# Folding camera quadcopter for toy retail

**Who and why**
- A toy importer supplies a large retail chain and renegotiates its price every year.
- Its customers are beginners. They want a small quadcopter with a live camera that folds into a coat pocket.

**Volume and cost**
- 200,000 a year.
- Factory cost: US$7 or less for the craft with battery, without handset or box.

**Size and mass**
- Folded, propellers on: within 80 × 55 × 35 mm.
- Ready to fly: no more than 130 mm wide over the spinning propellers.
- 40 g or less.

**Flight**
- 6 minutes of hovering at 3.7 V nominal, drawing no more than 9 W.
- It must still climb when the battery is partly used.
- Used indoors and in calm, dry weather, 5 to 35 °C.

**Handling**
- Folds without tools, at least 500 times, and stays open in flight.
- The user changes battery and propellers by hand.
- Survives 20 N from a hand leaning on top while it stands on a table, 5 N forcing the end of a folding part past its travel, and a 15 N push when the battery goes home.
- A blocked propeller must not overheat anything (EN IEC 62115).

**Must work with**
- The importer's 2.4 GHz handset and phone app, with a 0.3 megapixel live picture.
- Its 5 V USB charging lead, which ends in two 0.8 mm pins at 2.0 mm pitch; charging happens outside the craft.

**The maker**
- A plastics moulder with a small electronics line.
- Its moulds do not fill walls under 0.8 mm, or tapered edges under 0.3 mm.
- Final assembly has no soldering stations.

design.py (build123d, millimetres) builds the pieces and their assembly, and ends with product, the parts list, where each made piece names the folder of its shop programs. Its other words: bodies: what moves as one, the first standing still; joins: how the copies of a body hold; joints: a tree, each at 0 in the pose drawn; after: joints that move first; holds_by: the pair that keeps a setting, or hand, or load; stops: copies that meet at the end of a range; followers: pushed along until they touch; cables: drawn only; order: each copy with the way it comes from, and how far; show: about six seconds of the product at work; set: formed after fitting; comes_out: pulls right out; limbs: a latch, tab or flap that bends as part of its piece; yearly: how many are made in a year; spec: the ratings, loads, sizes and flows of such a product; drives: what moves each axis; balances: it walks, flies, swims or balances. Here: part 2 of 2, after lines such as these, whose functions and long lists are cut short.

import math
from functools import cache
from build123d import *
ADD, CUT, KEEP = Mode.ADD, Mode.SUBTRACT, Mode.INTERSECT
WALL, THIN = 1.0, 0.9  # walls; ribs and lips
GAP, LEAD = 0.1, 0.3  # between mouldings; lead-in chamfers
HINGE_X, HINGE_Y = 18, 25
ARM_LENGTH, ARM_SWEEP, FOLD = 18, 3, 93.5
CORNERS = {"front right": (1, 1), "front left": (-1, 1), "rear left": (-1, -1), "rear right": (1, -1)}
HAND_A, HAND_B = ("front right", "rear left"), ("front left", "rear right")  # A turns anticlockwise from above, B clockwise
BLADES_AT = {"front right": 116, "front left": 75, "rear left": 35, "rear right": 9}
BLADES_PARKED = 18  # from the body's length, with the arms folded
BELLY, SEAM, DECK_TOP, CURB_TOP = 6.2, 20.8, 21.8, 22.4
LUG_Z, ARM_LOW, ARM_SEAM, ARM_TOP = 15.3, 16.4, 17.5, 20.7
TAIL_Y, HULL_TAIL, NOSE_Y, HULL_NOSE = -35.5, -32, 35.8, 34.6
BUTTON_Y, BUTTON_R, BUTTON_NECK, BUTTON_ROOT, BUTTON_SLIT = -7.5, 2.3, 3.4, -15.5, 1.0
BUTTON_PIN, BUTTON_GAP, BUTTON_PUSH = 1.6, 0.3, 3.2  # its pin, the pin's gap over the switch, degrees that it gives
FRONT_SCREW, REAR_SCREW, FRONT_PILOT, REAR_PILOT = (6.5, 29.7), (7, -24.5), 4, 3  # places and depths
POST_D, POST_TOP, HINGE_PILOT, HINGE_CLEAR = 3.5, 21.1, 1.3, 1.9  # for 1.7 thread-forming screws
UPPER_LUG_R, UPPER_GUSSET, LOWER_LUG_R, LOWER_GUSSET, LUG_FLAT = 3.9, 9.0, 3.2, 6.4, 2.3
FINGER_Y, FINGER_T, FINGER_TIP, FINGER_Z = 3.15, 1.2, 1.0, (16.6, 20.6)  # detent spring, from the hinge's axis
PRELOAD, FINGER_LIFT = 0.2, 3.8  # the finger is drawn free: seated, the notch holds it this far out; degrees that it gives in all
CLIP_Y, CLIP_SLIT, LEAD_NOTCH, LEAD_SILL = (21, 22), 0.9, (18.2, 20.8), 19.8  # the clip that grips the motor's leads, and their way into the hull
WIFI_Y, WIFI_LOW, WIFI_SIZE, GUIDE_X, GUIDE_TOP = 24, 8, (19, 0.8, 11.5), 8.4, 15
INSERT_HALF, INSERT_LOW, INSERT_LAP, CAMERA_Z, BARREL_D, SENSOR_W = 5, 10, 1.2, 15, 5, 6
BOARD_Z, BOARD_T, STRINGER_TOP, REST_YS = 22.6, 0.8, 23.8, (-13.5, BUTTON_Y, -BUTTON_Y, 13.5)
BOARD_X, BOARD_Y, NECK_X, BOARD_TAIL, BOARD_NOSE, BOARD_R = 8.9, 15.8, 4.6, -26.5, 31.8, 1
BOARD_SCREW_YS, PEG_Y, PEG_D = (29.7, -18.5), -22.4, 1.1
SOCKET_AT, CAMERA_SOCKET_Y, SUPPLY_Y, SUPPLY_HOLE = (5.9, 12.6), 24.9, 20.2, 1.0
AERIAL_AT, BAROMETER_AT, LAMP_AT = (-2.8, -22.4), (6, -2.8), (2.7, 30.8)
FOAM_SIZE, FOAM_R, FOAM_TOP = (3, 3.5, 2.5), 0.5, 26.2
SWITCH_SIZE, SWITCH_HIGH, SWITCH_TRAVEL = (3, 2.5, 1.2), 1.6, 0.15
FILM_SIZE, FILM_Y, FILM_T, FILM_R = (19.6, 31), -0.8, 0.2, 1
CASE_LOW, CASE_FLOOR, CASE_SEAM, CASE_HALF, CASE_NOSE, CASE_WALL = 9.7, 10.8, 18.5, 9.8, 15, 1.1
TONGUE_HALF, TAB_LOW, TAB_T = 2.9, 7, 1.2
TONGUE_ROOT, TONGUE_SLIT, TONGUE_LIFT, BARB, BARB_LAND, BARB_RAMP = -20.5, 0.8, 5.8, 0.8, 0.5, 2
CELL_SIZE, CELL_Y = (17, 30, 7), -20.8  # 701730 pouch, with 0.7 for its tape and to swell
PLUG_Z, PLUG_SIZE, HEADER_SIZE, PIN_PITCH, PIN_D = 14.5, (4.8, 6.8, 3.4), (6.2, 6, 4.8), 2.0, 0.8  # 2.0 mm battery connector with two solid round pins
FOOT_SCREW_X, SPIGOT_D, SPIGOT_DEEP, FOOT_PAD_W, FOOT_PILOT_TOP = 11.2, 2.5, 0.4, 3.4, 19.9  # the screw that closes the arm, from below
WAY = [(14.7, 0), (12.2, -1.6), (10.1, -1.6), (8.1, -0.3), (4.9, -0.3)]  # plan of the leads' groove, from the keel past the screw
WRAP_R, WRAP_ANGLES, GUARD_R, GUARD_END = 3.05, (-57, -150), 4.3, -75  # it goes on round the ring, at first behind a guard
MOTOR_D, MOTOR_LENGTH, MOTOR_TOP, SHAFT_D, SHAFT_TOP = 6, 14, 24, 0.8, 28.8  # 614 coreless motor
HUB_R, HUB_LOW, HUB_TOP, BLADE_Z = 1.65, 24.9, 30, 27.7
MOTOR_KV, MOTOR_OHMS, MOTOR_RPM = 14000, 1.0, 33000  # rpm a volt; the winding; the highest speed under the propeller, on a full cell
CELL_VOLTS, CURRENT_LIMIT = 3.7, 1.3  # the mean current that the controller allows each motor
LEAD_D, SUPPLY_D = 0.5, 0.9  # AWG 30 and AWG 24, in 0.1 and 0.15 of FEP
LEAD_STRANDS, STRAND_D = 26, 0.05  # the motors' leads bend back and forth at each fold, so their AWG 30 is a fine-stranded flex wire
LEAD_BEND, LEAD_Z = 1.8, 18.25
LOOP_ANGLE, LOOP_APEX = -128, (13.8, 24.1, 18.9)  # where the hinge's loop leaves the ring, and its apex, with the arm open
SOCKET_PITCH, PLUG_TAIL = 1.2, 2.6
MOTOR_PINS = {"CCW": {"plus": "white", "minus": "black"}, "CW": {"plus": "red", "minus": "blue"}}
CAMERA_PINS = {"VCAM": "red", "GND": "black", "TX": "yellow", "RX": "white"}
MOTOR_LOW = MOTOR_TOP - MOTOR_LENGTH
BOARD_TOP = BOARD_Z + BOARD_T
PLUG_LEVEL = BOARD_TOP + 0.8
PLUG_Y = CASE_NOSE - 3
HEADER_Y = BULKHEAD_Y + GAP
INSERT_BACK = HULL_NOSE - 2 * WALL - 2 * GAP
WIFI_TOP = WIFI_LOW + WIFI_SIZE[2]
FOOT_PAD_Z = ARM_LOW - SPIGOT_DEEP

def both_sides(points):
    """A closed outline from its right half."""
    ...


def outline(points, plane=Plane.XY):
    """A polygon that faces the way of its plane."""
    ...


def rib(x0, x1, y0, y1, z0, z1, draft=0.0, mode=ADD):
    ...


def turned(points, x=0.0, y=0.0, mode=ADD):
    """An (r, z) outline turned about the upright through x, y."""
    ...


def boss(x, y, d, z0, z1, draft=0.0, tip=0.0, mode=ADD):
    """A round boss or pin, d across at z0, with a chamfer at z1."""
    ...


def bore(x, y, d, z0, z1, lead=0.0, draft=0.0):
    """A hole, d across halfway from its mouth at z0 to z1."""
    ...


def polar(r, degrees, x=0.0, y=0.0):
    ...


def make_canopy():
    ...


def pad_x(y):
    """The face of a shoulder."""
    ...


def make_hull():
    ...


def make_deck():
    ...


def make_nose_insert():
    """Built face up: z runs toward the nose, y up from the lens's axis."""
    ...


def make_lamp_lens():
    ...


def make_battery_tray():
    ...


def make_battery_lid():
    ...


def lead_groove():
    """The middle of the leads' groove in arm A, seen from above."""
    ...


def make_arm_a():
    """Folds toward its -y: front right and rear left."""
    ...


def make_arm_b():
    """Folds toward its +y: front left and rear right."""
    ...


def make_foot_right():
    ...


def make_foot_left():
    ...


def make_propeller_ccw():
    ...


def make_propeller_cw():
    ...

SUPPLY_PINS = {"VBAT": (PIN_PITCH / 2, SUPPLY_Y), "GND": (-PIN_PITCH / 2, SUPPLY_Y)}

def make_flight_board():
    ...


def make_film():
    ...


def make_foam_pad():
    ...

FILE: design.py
# ---- Bought pieces

def make_screw(d, length):
    """Thread-forming pan head screw with a cross recess."""
    head, high = round(1.9 * d, 1), 0.83 * d
    with BuildPart() as screw:
        turned([(0, -length), (0.15, -length), (d / 2, 0.8 * d - length), (d / 2, 0), (head / 2, 0), (head / 2, 0.55 * high), (0.44 * head, 0.8 * high), (0.34 * head, high), (0, high)])
        for x, y in ((0.27 * head, 0.06 * head), (0.06 * head, 0.27 * head)):
            rib(-x, x, -y, y, high, 0.45 * high, mode=CUT)
    return screw.part


def make_motor():
    r = MOTOR_D / 2
    with BuildPart() as can:
        turned([(0, MOTOR_LOW), (r - 0.2, MOTOR_LOW), (r, MOTOR_LOW + 0.2), (r, MOTOR_TOP - LEAD), (r - LEAD, MOTOR_TOP), (1.1, MOTOR_TOP), (1.0, MOTOR_TOP + 0.5), (0, MOTOR_TOP + 0.5)])
        bore(0, 0, SHAFT_D + 0.04, MOTOR_TOP + 0.5, MOTOR_LOW + 1)
    return can.part


def make_motor_shaft():
    with BuildPart() as shaft:
        boss(0, 0, SHAFT_D, MOTOR_LOW + 1.05, SHAFT_TOP, tip=0.1)
    return shaft.part


def make_cell():
    """Pouch cell; its protection board is taped into the front end."""
    with BuildPart() as cell:
        Box(*CELL_SIZE, align=(Align.CENTER, Align.MIN, Align.MIN))
        fillet(cell.edges().filter_by(Axis.Y), 1.5)
    return cell.part


def contacts(y0, y1, mode):
    """The battery connector's two pins or sockets, from y0 back to y1."""
    with BuildSketch(Plane.XZ.offset(-y0)) as pair:
        with GridLocations(PIN_PITCH, 0, 2, 1):
            Circle(PIN_D / 2)
    extrude(pair.sketch, amount=y0 - y1, mode=mode)


def make_battery_plug():
    """Two sockets at 2.0 pitch, a key on top and a flange; it points to +y from its back."""
    w, length, h = PLUG_SIZE
    with BuildPart() as plug:
        Box(w, length, h, align=(Align.CENTER, Align.MIN, Align.CENTER))
        chamfer(plug.edges().group_by(Axis.Y)[-1], LEAD)
        rib(-w / 2 - 1, w / 2 + 1, 0.9, 1.75, -h / 2, h / 2)
        rib(-0.5, 0.5, 3.2, length - 0.5, h / 2, h / 2 + 0.3)
        contacts(length, length - 3.2, CUT)
    return plug.part


def make_battery_header():
    """Shrouded, keyed right-angle header for that plug, on a spacer under the board; its mouth is at y = 0."""
    (w, length, h), (pw, plug_length, ph) = HEADER_SIZE, PLUG_SIZE
    deep, legs, board = PLUG_Y + plug_length - HEADER_Y + GAP, SUPPLY_Y - HEADER_Y, BOARD_Z - PLUG_Z
    with BuildPart() as header:
        Box(w, length, h, align=(Align.CENTER, Align.MIN, Align.CENTER))
        rib(-w / 2 - 1, w / 2 + 1, WALL, 2 * WALL, WALL - h / 2, h / 2)
        rib(-w / 2 - 1, w / 2 + 1, WALL, 2 * WALL, WALL - h / 2, -h / 2, 18)
        rib(-PIN_PITCH, PIN_PITCH, legs - 1, legs + 1, h / 2, board)
        rib(-pw / 2 - GAP, pw / 2 + GAP, 0, deep, -ph / 2 - GAP, ph / 2 + GAP, mode=CUT)
        rib(-0.6, 0.6, 0, deep, 0, ph / 2 + 0.4, mode=CUT)
        contacts(deep, deep - 3, ADD)
        for x, _ in SUPPLY_PINS.values():
            boss(x, legs, PIN_D, board, board + BOARD_T + 0.8, tip=0.2)
    return header.part


def plug_half(ways):
    return (ways * SOCKET_PITCH + 0.5) / 2


def make_socket(ways):
    """JST ACH header, 1.2 pitch: the plug snaps in from above, the leads leave toward +y, and pin 1 lies toward +x."""
    half = plug_half(ways)
    with BuildPart() as socket:
        rib(-half - 0.65, half + 0.65, -2.15, 2.15, 0, 1.4)
        rib(-half, half, -1.45, 2.15, 0.2, 1.4, mode=CUT)
        for side in (1, -1):
            rib(side * half, side * (half - 0.3), 1.45, 2.15, 0.2, 1.4)
            rib(side * half, side * (half + 0.65), -0.5, 0.5, 0.2, 0.9, mode=CUT)
    return socket.part


def make_plug(ways):
    half = plug_half(ways)
    with BuildPart() as plug:
        rib(-half, half, -1.45, 1.45, 0.2, 1.4)
        rib(0.3 - half, half - 0.3, 1.45, PLUG_TAIL, 0.2, 1.4)
        extrude(outline(both_sides([(half, 0.3), (half + 0.3, 0.8), (half + 0.3, 0.9)]), Plane.XZ), amount=0.4, both=True)
    return plug.part


def make_switch():
    with BuildPart() as switch:
        Box(*SWITCH_SIZE, align=(Align.CENTER, Align.CENTER, Align.MIN))
        bore(0, 0, 1.56, SWITCH_SIZE[2], 0.5 - SWITCH_TRAVEL)
    return switch.part


def make_switch_plunger():
    with BuildPart() as plunger:
        boss(0, 0, 1.5, 0.5, SWITCH_HIGH)
    return plunger.part


def make_camera():
    """Sensor block and lens barrel; it looks along +z from the block's face."""
    with BuildPart() as camera:
        Box(SENSOR_W, SENSOR_W, 2.6, align=(Align.CENTER, Align.CENTER, Align.MAX))
        boss(0, 0, BARREL_D, 0, 2, tip=LEAD)
        turned([(0, 1.6), (0.8, 1.6), (1.6, 2), (0, 2)], mode=CUT)
    return camera.part


def make_wifi_board():
    """Upright, with the shield and the ribbon's socket on its +y face."""
    w, t, h = WIFI_SIZE
    with BuildPart() as board:
        rib(-w / 2, w / 2, 0, t, 0, h)
        rib(-4.6, 4.6, t, t + 1.4, 0.8, 7)
        rib(-4, 4, t, t + 1.2, 8, 10.6)
        rib(-7.5, 7.5, -0.9, 0, 1.5, 6)
    return board.part


# ---- Places

def arm_place(corner):
    sx, sy = CORNERS[corner]
    return Location((sx * HINGE_X, sy * HINGE_Y, 0), 90 - 90 * sx - sx * sy * ARM_SWEEP)


def pod_place(corner):
    return arm_place(corner) * Pos(ARM_LENGTH, 0, 0)


def rotor_place(corner):
    return Location(pod_place(corner).position, BLADES_AT[corner])


def socket_place(corner):
    sx, sy = CORNERS[corner]
    return Location((sx * SOCKET_AT[0], sy * SOCKET_AT[1], BOARD_TOP), 90 - 90 * sy)


CAMERA_SOCKET = Location((0, CAMERA_SOCKET_Y, BOARD_TOP), -90)


def lead_end(socket, pin, ways):
    """Where the lead of that pin leaves its plug."""
    return (socket * Pos(((ways + 1) / 2 - pin) * SOCKET_PITCH, PLUG_TAIL, PLUG_LEVEL - BOARD_TOP)).position


if __name__ == "__main__":
    arm_a, arm_b, foot_right, foot_left = make_arm_a(), make_arm_b(), make_foot_right(), make_foot_left()
    motor, shaft = make_motor(), make_motor_shaft()
    propeller_ccw, propeller_cw, socket, plug = make_propeller_ccw(), make_propeller_cw(), make_socket(2), make_plug(2)
    hinge_screw, nose_screw, short_screw = make_screw(1.7, 5), make_screw(1.4, 5), make_screw(1.2, 3.5)
    facing_nose = Plane((0, INSERT_BACK, CAMERA_Z), (-1, 0, 0), (0, 1, 0)).location
    assembly = Compound(children=[
        Location() * make_hull(),  # Hull-1
        Location() * make_deck(),  # Deck-1
        Location() * make_canopy(),  # Canopy-1
        facing_nose * make_nose_insert(),  # Nose insert-1
        Location() * make_lamp_lens(),  # Lamp lens-1
        *[arm_place(c) * arm_a for c in HAND_A],  # Arm A
        *[arm_place(c) * arm_b for c in HAND_B],  # Arm B
        *[arm_place(c) * foot_right for c in CORNERS if "right" in c],  # Foot right
        *[arm_place(c) * foot_left for c in CORNERS if "left" in c],  # Foot left
        *[pod_place(c) * motor for c in HAND_A],  # Motor CCW
        *[pod_place(c) * motor for c in HAND_B],  # Motor CW
        *[rotor_place(c) * shaft for c in HAND_A],  # Motor shaft CCW
        *[rotor_place(c) * shaft for c in HAND_B],  # Motor shaft CW
        *[rotor_place(c) * propeller_ccw for c in HAND_A],  # Propeller CCW
        *[rotor_place(c) * propeller_cw for c in HAND_B],  # Propeller CW
        *[Pos(sx * HINGE_X, sy * HINGE_Y, POST_TOP + WALL) * hinge_screw for sx, sy in CORNERS.values()],  # Hinge screw
        *[Location((s * FRONT_SCREW[0], FRONT_SCREW[1], SEAM - WALL), (180, 0, 0)) * nose_screw for s in (1, -1)],  # Nose screw
        *[Location((s * REAR_SCREW[0], REAR_SCREW[1], SEAM), (180, 0, 0)) * short_screw for s in (1, -1)],  # Tail screw
        *[Pos(0, y, BOARD_TOP) * short_screw for y in BOARD_SCREW_YS],  # Board screw
        *[arm_place(c) * Location((FOOT_SCREW_X, 0, FOOT_PAD_Z), (180, 0, 0)) * short_screw for c in CORNERS],  # Foot screw
        Pos(0, 0, BOARD_Z) * make_flight_board(),  # Flight board-1
        Pos(0, FILM_Y, SEAM - FILM_T) * make_film(),  # Insulating film-1
        Pos(*BAROMETER_AT, FOAM_TOP - FOAM_SIZE[2]) * make_foam_pad(),  # Foam pad-1
        Pos(0, BUTTON_Y, BOARD_TOP) * make_switch(),  # Switch-1
        Pos(0, BUTTON_Y, BOARD_TOP) * make_switch_plunger(),  # Switch plunger-1
        *[socket_place(c) * socket for c in CORNERS],  # Socket
        *[socket_place(c) * plug for c in CORNERS],  # Plug
        CAMERA_SOCKET * make_socket(len(CAMERA_PINS)),  # Camera socket-1
        CAMERA_SOCKET * make_plug(len(CAMERA_PINS)),  # Camera plug-1
        facing_nose * Pos(0, 0, HULL_NOSE - INSERT_BACK - WALL) * make_camera(),  # Camera-1
        Pos(0, WIFI_Y, WIFI_LOW) * make_wifi_board(),  # Wi-Fi board-1
        Pos(0, HEADER_Y, PLUG_Z) * make_battery_header(),  # Battery header-1
        Location() * make_battery_tray(),  # Battery tray-1
        Location() * make_battery_lid(),  # Battery lid-1
        Pos(0, CELL_Y, CASE_FLOOR) * make_cell(),  # Cell-1
        Pos(0, PLUG_Y, PLUG_Z) * make_battery_plug(),  # Battery plug-1
    ])


# ---- Names, moves and cables of the product

ARM = {c: f"Arm {'A' if c in HAND_A else 'B'}-{k // 2 + 1}" for k, c in enumerate(CORNERS)}
FOOT = {c: f"Foot {c.split()[1]}-{k // 2 + 1}" for k, c in enumerate(CORNERS)}
FOOT_SCREW = {c: f"Foot screw-{k + 1}" for k, c in enumerate(CORNERS)}
HAND = {c: "CCW" if c in HAND_A else "CW" for c in CORNERS}
MOTOR, SHAFT, PROPELLER = ({c: f"{piece} {HAND[c]}-{k // 2 + 1}" for k, c in enumerate(CORNERS)} for piece in ("Motor", "Motor shaft", "Propeller"))
UP, DOWN, AHEAD, ASTERN, INWARD = [0, 0, 1], [0, 0, -1], [0, 1, 0], [0, -1, 0], [-1, 0, 0]


def copies(piece, count):
    return [f"{piece}-{k + 1}" for k in range(count)]


def parked(corner):
    """How far a rotor turns so that its blades end up beside its neighbour's when the arms are folded."""
    sx, sy = CORNERS[corner]
    return sx * sy * (90 - sx * BLADES_PARKED - BLADES_AT[corner] + sx * sy * FOLD) % 180


def lead_way(corner, pin):
    """From the motor's end cap up the keel, along the beam's groove and round the ring, by the loop to the clip, and up through the deck to its plug.
    The loop is 9 long and lies shut in between the lugs, the ring, the shoulder and the finger. As the arm folds, the ring pays 4.9 into it
    and its apex rolls 2.5 toward the finger; its radius stays over three diameters."""
    (sx, sy), place, socket = CORNERS[corner], arm_place(corner), socket_place(corner)
    off = sx * sy * (1.5 - pin) * LEAD_D  # the lead of pin 1 lies outboard at a front right or rear left socket, inboard at the others
    rising, groove, first = WAY[0][0] - 0.03, lead_groove(), Vector(WAY[1]) - Vector(WAY[0])
    over = Vector(rising, 0, LEAD_Z + off) + first.normalized() * LEAD_BEND
    wrap = math.radians(GUARD_END - WRAP_ANGLES[1]) * WRAP_R / groove.length
    in_arm = [
        ((rising + 2 * LEAD_BEND, -off, MOTOR_LOW), DOWN), ((rising + LEAD_BEND, -off, MOTOR_LOW - LEAD_BEND), INWARD), ((rising, -off, MOTOR_LOW), UP),
        ((rising, -off, LEAD_Z + off - LEAD_BEND), UP), (over, first), *((groove @ t + (0, 0, LEAD_Z + off), groove % t) for t in (0.18, 0.3, 0.42, 0.52, 0.62, 1 - wrap)),
    ]
    clip, level = pad_x(sy * CLIP_Y[1]) - GAP + CLIP_SLIT / 2 + 0.8 * off, LEAD_SILL + LEAD_D / 2
    in_body = [
        ((*polar(WRAP_R, LOOP_ANGLE, HINGE_X, HINGE_Y), LEAD_Z + off), (*polar(1, LOOP_ANGLE - 90), 0)),
        (Vector(LOOP_APEX) + (0, 0, off), (-1, 0, 0.5)), ((clip, CLIP_Y[1], level), ASTERN), ((clip, CLIP_Y[0], level), ASTERN),
        ((clip - 1.8 - 0.8 * off, CLIP_Y[0] - 1.9 - off, level + GAP), (-1, -0.15, 0.15)), ((7.3, 18.7 - 1.5 * off, DECK_TOP + 0.3), (-0.55, -0.4, 0.7)),
    ]
    way = [[f"{corner} arm", [*(place * Pos(x, sx * sy * y, z)).position], [*(Rot(place.orientation) * Pos(u, sx * sy * v, w)).position]] for (x, y, z), (u, v, w) in in_arm]
    way += [["frame", [sx * x, sy * y, z], [sx * u, sy * v, w]] for (x, y, z), (u, v, w) in in_body]
    return way + [["frame", [*lead_end(socket, pin, 2)], [0, -sy, 0]]]


def cable(d, finish, body, *points):
    return {"d": d, "finish": f"{finish} plastic", "through": [[body, list(at), list(way)] for at, way in points]}


POLES = ((1, "red"), (-1, "black"))
SOCKETS, PLUGS = [*copies("Socket", 4), "Camera socket-1"], [*copies("Plug", 4), "Camera plug-1"]
BLACK = "#303032 plastic"
product = {
    "name": "Folding mini camera quadcopter",
    "yearly": 200000,
    "pieces": {
        "Hull": {"folder": "hull", "material": "ABS", "finish": BLACK},
        "Deck": {"folder": "deck", "material": "ABS", "finish": BLACK},
        "Canopy": {"folder": "canopy", "material": "ABS", "finish": BLACK},
        "Nose insert": {"folder": "nose_insert", "material": "ABS", "finish": BLACK},
        "Lamp lens": {"folder": "lamp_lens", "material": "PC", "finish": "clear"},
        "Arm A": {"folder": "arm_a", "material": "ABS", "finish": BLACK},
        "Arm B": {"folder": "arm_b", "material": "ABS", "finish": BLACK},
        "Foot right": {"folder": "foot_right", "material": "ABS", "finish": BLACK},
        "Foot left": {"folder": "foot_left", "material": "ABS", "finish": BLACK},
        "Propeller CCW": {"folder": "propeller_ccw", "material": "PP", "finish": BLACK},
        "Propeller CW": {"folder": "propeller_cw", "material": "PP", "finish": BLACK},
        "Battery tray": {"folder": "battery_tray", "material": "ABS", "finish": BLACK, "set": True},
        "Battery lid": {"folder": "battery_lid", "material": "ABS", "finish": BLACK},
        "Flight board": {"folder": "flight_board", "material": "FR4", "finish": "green plastic"},
        "Insulating film": {"folder": "film", "material": "PET", "finish": "clear"},
        "Foam pad": {"folder": "foam_pad", "material": "foam", "finish": "dark grey foam"},
        "Hinge screw": {"bought": "TAPPING 1.7x5", "finish": "nickel"},
        "Nose screw": {"bought": "TAPPING 1.4x5"},
        "Tail screw": {"bought": "TAPPING 1.2x3.5"},
        "Board screw": {"bought": "TAPPING 1.2x3.5"},
        "Foot screw": {"bought": "TAPPING 1.2x3.5", "finish": "blackened steel"},
        **{f"{part} {hand}": {"bought": f"coreless motor 6 x 14, {CELL_VOLTS} V, {MOTOR_KV} rpm/V, winding {MOTOR_OHMS} ohm, 1.5 A running, {hand}, with flex leads of {LEAD_STRANDS} strands of {STRAND_D}", "material": "steel", "finish": "nickel", "grams": grams}
           for hand in ("CCW", "CW") for part, grams in (("Motor", 1.7), ("Motor shaft", 0.07))},
        "Switch": {"bought": "tact switch B3U-1000P, 1.5 N", "finish": "steel", "grams": 0.02},
        "Switch plunger": {"bought": "tact switch B3U-1000P, 1.5 N", "finish": "black plastic", "grams": 0.005},
        "Socket": {"bought": "JST ACH header BM02B-ACHSS, 2 A", "material": "PA6", "finish": "ivory plastic", "grams": 0.03},
        "Plug": {"bought": "JST ACH plug ACHR-02V-S, 2 A", "material": "PA6", "finish": "white plastic", "grams": 0.02},
        "Camera socket": {"bought": "JST ACH header BM04B-ACHSS-A", "material": "PA6", "finish": "ivory plastic", "grams": 0.05},
        "Camera plug": {"bought": "JST ACH plug ACHR-04V-A-S", "material": "PA6", "finish": "white plastic", "grams": 0.04},
        "Camera": {"bought": "camera head 0.3 MP, 6 x 6, with ribbon", "finish": "black plastic", "grams": 0.3},
        "Wi-Fi board": {"bought": "Wi-Fi video module 3.0 to 4.2 V 0.7 W, with aerial and four-wire lead (supply and serial port)", "material": "FR4", "finish": "blue plastic", "grams": 1.5},
        "Battery header": {"bought": "battery header for the board, right-angle, two solid 0.8 pins at 2.0, 7 A", "material": "PA6", "finish": "white plastic", "grams": 0.25},
        "Battery plug": {"bought": "battery plug, two 0.8 sockets at 2.0, 7 A", "material": "PA6", "finish": "white plastic", "grams": 0.15},
        "Cell": {"bought": "lithium polymer cell 701730, 3.7 V 280 mAh 25 C, with protection board and thermistor", "finish": "aluminium", "grams": 7.2},
    },
    "bodies": {
        "frame": ["Hull-1"],
        **{f"{c} arm": [ARM[c], FOOT[c], MOTOR[c], FOOT_SCREW[c]] for c in CORNERS},
        **{f"{c} propeller": [SHAFT[c], PROPELLER[c]] for c in CORNERS},
        "battery": ["Battery tray-1", "Battery lid-1", "Cell-1", "Battery plug-1"],
        "plunger": ["Switch plunger-1"],
    },
    "joins": [
        # The foot is screwed to the arm; the two shut the can in, and centre it with their crush ribs
        *[[MOTOR[c], holder[c], "press"] for c in CORNERS for holder in (ARM, FOOT)],
        *[[SHAFT[c], PROPELLER[c], "press"] for c in CORNERS],  # on the plain shaft, so that a propeller can be pulled off and changed
        *[[part, "Flight board-1", "solder"] for part in (*SOCKETS, "Switch-1", "Battery header-1")],
        *[[plug, socket, "snap"] for plug, socket in zip(PLUGS, SOCKETS)],
        ["Foam pad-1", "Canopy-1", "glue"], ["Insulating film-1", "Deck-1", "glue"], ["Cell-1", "Battery tray-1", "glue"],
        ["Camera-1", "Nose insert-1", "glue"],
        ["Battery lid-1", "Battery tray-1", "weld"],  # ultrasonic: the lid's lips locate it, and the energy director on the tray's rim melts flat
    ],
    "joints": [
        *[{"name": f"{c} fold", "type": "hinge", "on": "frame", "moves": f"{c} arm", "at": [sx * HINGE_X, sy * HINGE_Y, ARM_SEAM], "axis": [0, 0, -sx * sy], "range": [0, FOLD],
           "holds_by": ["Hull-1", ARM[c]], "after": {f"{other} rotor": parked(other) for other, (side, _) in CORNERS.items() if side == sx}} for c, (sx, sy) in CORNERS.items()],
        *[{"name": f"{c} rotor", "type": "hinge", "on": f"{c} arm", "moves": f"{c} propeller", "at": [*(pod_place(c) * Pos(0, 0, MOTOR_TOP)).position], "axis": [0, 0, sx * sy]} for c, (sx, sy) in CORNERS.items()],
        {"name": "battery out", "type": "slide", "on": "frame", "moves": "battery", "at": [0, 0, PLUG_Z], "axis": ASTERN, "range": [0, 52], "comes_out": True,
         "after": {"latch": TONGUE_LIFT}, "holds_by": ["Battery tray-1", "Hull-1"]},
        {"name": "switch", "type": "slide", "on": "frame", "moves": "plunger", "at": [0, BUTTON_Y, BOARD_TOP + 1], "axis": DOWN, "range": [0, SWITCH_TRAVEL]},
    ],
    "limbs": [
        *[{"name": f"{c} detent", "of": "Hull-1", "at": [sx * pad_x(sy * (HINGE_Y + FINGER_Y)), sy * (HINGE_Y + FINGER_Y + FINGER_T / 2), sum(FINGER_Z) / 2], "axis": [0, 0, sx * sy], "range": [0, FINGER_LIFT],
           "box": [list(map(end, zip((sx * (pad_x(sy * HINGE_Y) + GAP), sy * (HINGE_Y + LUG_FLAT + GAP), FINGER_Z[0] - GAP), (sx * (HINGE_X + 2), sy * (HINGE_Y + 5), FINGER_Z[1] + GAP)))) for end in (min, max)]}
          for c, (sx, sy) in CORNERS.items()],
        {"name": "latch", "of": "Battery tray-1", "box": [[-TONGUE_HALF - GAP, TAIL_Y - 1, TAB_LOW - 1], [TONGUE_HALF + GAP, TONGUE_ROOT - 0.3, CASE_FLOOR + GAP]],
         "at": [0, TONGUE_ROOT, (CASE_LOW + CASE_FLOOR) / 2], "axis": [-1, 0, 0], "range": [0, TONGUE_LIFT]},
        {"name": "button", "of": "Canopy-1", "box": [[-BUTTON_R - 0.02, BUTTON_ROOT + 0.3, BOARD_TOP], [BUTTON_R + 0.02, BUTTON_Y + BUTTON_R + 0.02, 29]],
         "at": [0, BUTTON_ROOT, 26.5], "axis": [-1, 0, 0], "range": [0, BUTTON_PUSH]},
    ],
    "followers": [
        *[{"joint": f"{c} detent", "between": [f"{c} detent", ARM[c]], "toward": -1} for c in CORNERS],
        {"joint": "switch", "between": ["Switch plunger-1", "button"], "toward": -1},
    ],
    "stops": [stop for c in CORNERS for stop in ({"joint": f"{c} fold", "at": 0, "between": [ARM[c], f"{c} detent"]}, {"joint": f"{c} fold", "at": FOLD, "between": [ARM[c], "Hull-1"]})],
    "drives": [{"joint": f"{c} rotor", "by": [MOTOR[c], SHAFT[c]], "rated": 0.00045, "peak": 0.00072, "speed": 6 * MOTOR_RPM, "brake": False} for c in CORNERS],
    "balances": True,
    # VBAT, 3.7 V, 2.3 A hovering, 4.6 A at full speed and 5.5 A at the limit: cell, its protection board, battery plug and header J1 on the flight board, all good for 7 A.
    #   The controller reads the rail, eases the throttle so that it stays over 3.1 V, and lands when the cell runs low.
    # VSW, 3.7 V, 0.3 A: from VBAT through the latch Q5, which the button SW1 starts and the controller holds. It feeds the nose lamps, switched by Q8.
    # VCAM, 3.7 V, 0.2 A: from VSW through Q7, which the controller opens after 90 s on the ground without propeller wash.
    # +2V8, 60 mA: from VSW by the regulator U5, for controller U1, motion sensor U2, radio U3, barometer U4 and the tail lamp.
    # Motors: VBAT through the cut-off Q9 (P-channel, 10 milliohm) and the 5 A MOSFETs Q1 to Q4, by J2 to J5 (2 A; plus on pin 1) and a pair of leads through each arm.
    #   A blocked motor would draw 3.4 A. The controller reads each one's current on the shunts R15 to R18, holds its mean to 1.3 A,
    #   and stops all four when one has stood at that limit for 0.2 s.
    #   Q9 conducts only while the controller's main loop, not a timer, pulses its gate drive through a capacitor. The loop pulses only while the motors are to run,
    #   so Q9 opens within 0.1 s of a stop or a hang, even if one of Q1 to Q4 has failed shorted.
    # Camera: J6 and four leads (VCAM, ground and a serial port) to the Wi-Fi board, then its ribbon. No brakes, encoders or fans.
    # Stop: the controller reads a press on the button, stops the motors and lets the latch go; the gate resistors then hold them off.
    # As is usual on such toys, no contact cuts the motors' supply, short of pulling the battery.
    "cables": [
        *[{"d": LEAD_D, "finish": f"{finish} plastic", "through": lead_way(c, pin)} for c in CORNERS for pin, finish in enumerate(MOTOR_PINS[HAND[c]].values(), start=1)],
        *[cable(SUPPLY_D, finish, "battery", ((side * PIN_PITCH / 2, CELL_Y + CELL_SIZE[1], PLUG_Z), AHEAD), ((side * PIN_PITCH / 2, PLUG_Y, PLUG_Z), AHEAD)) for side, finish in POLES],
        *[cable(LEAD_D, finish, "frame", ((NECK_X + WALL + GAP + pin * LEAD_D, WIFI_Y + WIFI_SIZE[1] / 2, WIFI_TOP), UP), (lead_end(CAMERA_SOCKET, pin, len(CAMERA_PINS)), INWARD))
          for pin, finish in enumerate(CAMERA_PINS.values(), start=1)],
        cable(0.2, "amber", "frame", ((0, WIFI_Y + 2, WIFI_LOW + 9.3), AHEAD), ((0, WIFI_Y + 4.2, 13), DOWN), ((0, WIFI_Y + 6.4, 10.2), AHEAD), ((0, HULL_NOSE - WALL - 2, CAMERA_Z - 3), UP)),
        cable(0.5, "white", "frame", ((*AERIAL_AT, BOARD_TOP - 0.4), UP), ((AERIAL_AT[0] - 0.3, AERIAL_AT[1] + 1.8, BOARD_TOP + 1.3), AHEAD), ((-3.6, -10, BOARD_TOP + 2.2), AHEAD), ((-3.6, 7, BOARD_TOP + 2.4), AHEAD)),
    ],
    "order": [
        # The leads are drawn taut along the can and pressed into the arm's groove, whose bends hold them, before the foot goes on
        *[{"group": f"{c} arm", "steps": [{"put": [ARM[c]]}, {"put": [MOTOR[c], SHAFT[c]], "from": DOWN, "travel": 14}, {"put": [FOOT[c]], "from": DOWN, "travel": 10},
                                          {"put": [FOOT_SCREW[c]], "from": DOWN, "travel": 18}]} for c in CORNERS],
        {"group": "nose", "steps": [{"put": ["Nose insert-1"]}, {"put": ["Camera-1"], "from": ASTERN, "travel": 6}]},
        {"group": "deck", "steps": [{"put": ["Deck-1"]}, {"put": ["Insulating film-1"], "from": DOWN, "travel": 6}]},
        {"group": "board", "steps": [{"put": ["Flight board-1"]}, {"put": SOCKETS, "from": UP, "travel": 4},
                                     {"put": ["Switch-1", "Switch plunger-1"], "from": UP, "travel": 4}, {"put": ["Battery header-1"], "from": DOWN, "travel": 4}]},
        {"group": "canopy", "steps": [{"put": ["Canopy-1"]}, {"put": ["Foam pad-1"], "from": DOWN, "travel": 8}]},
        {"group": "battery", "steps": [{"put": ["Battery tray-1"]}, {"put": ["Cell-1"], "from": UP, "travel": 12},
                                       {"put": ["Battery plug-1"], "from": UP, "travel": 10}, {"put": ["Battery lid-1"], "from": UP, "travel": 14}]},
        {"put": ["Hull-1"]},
        *[{"put": [part], "from": UP, "travel": 22} for part in ("@nose", "Wi-Fi board-1")],
        # Each pair of leads is pressed into its clip, 0.5 under the rim, and bent up; deck and board then pass down beside the standing plugs
        *[{"put": [f"@{c} arm"], "from": UP, "travel": 26} for c in CORNERS],
        {"put": ["@deck"], "from": UP, "travel": 15},
        {"put": copies("Hinge screw", 4), "from": UP, "travel": 14},
        {"put": ["@board"], "from": UP, "travel": 16},
        {"put": copies("Board screw", 2), "from": UP, "travel": 10},
        {"put": PLUGS, "from": UP, "travel": 8},
        {"put": ["Lamp lens-1"], "from": UP, "travel": 10},
        {"put": ["@canopy"], "from": UP, "travel": 12},
        {"put": [*copies("Nose screw", 2), *copies("Tail screw", 2)], "from": DOWN, "travel": 28},
        {"put": ["@battery"], "from": ASTERN, "travel": 55},
        {"put": list(PROPELLER.values()), "from": UP, "travel": 8},
    ],
    "show": [
        {"move": {f"{c} rotor": parked(c) for c in CORNERS}, "seconds": 0.4},
        {"move": {"front right fold": FOLD, "front left fold": FOLD}, "seconds": 0.6},
        {"move": {"rear right fold": FOLD, "rear left fold": FOLD}, "seconds": 0.6},
        {"move": {"rear right fold": 0, "rear left fold": 0}, "seconds": 0.6},
        {"move": {"front right fold": 0, "front left fold": 0}, "seconds": 0.6},
        {"move": {"button": BUTTON_PUSH}, "seconds": 0.2},
        {"move": {"button": 0}, "light": True, "seconds": 0.2},
        {"move": {f"{c} rotor": 3600 for c in CORNERS}, "seconds": 3, "steady": True},
    ],
    "spec": {"size": [None, None, HUB_TOP], "grams": 33, "volts": 3.7, "watts": 9, "run_hours": 0.1,
             # A hand leaning on the canopy, one forcing an arm against its stops, and the push of the battery's plug
             "loads": [{"on": "Canopy-1", "newtons": 20, "way": DOWN, "at": [0, 6, 28.2]}, *[{"joint": f"{c} fold", "newtons": 5} for c in ("front right", "rear right")],
                       {"on": "Battery header-1", "newtons": 15, "way": AHEAD, "at": [0, HEADER_Y, PLUG_Z]}]},
}
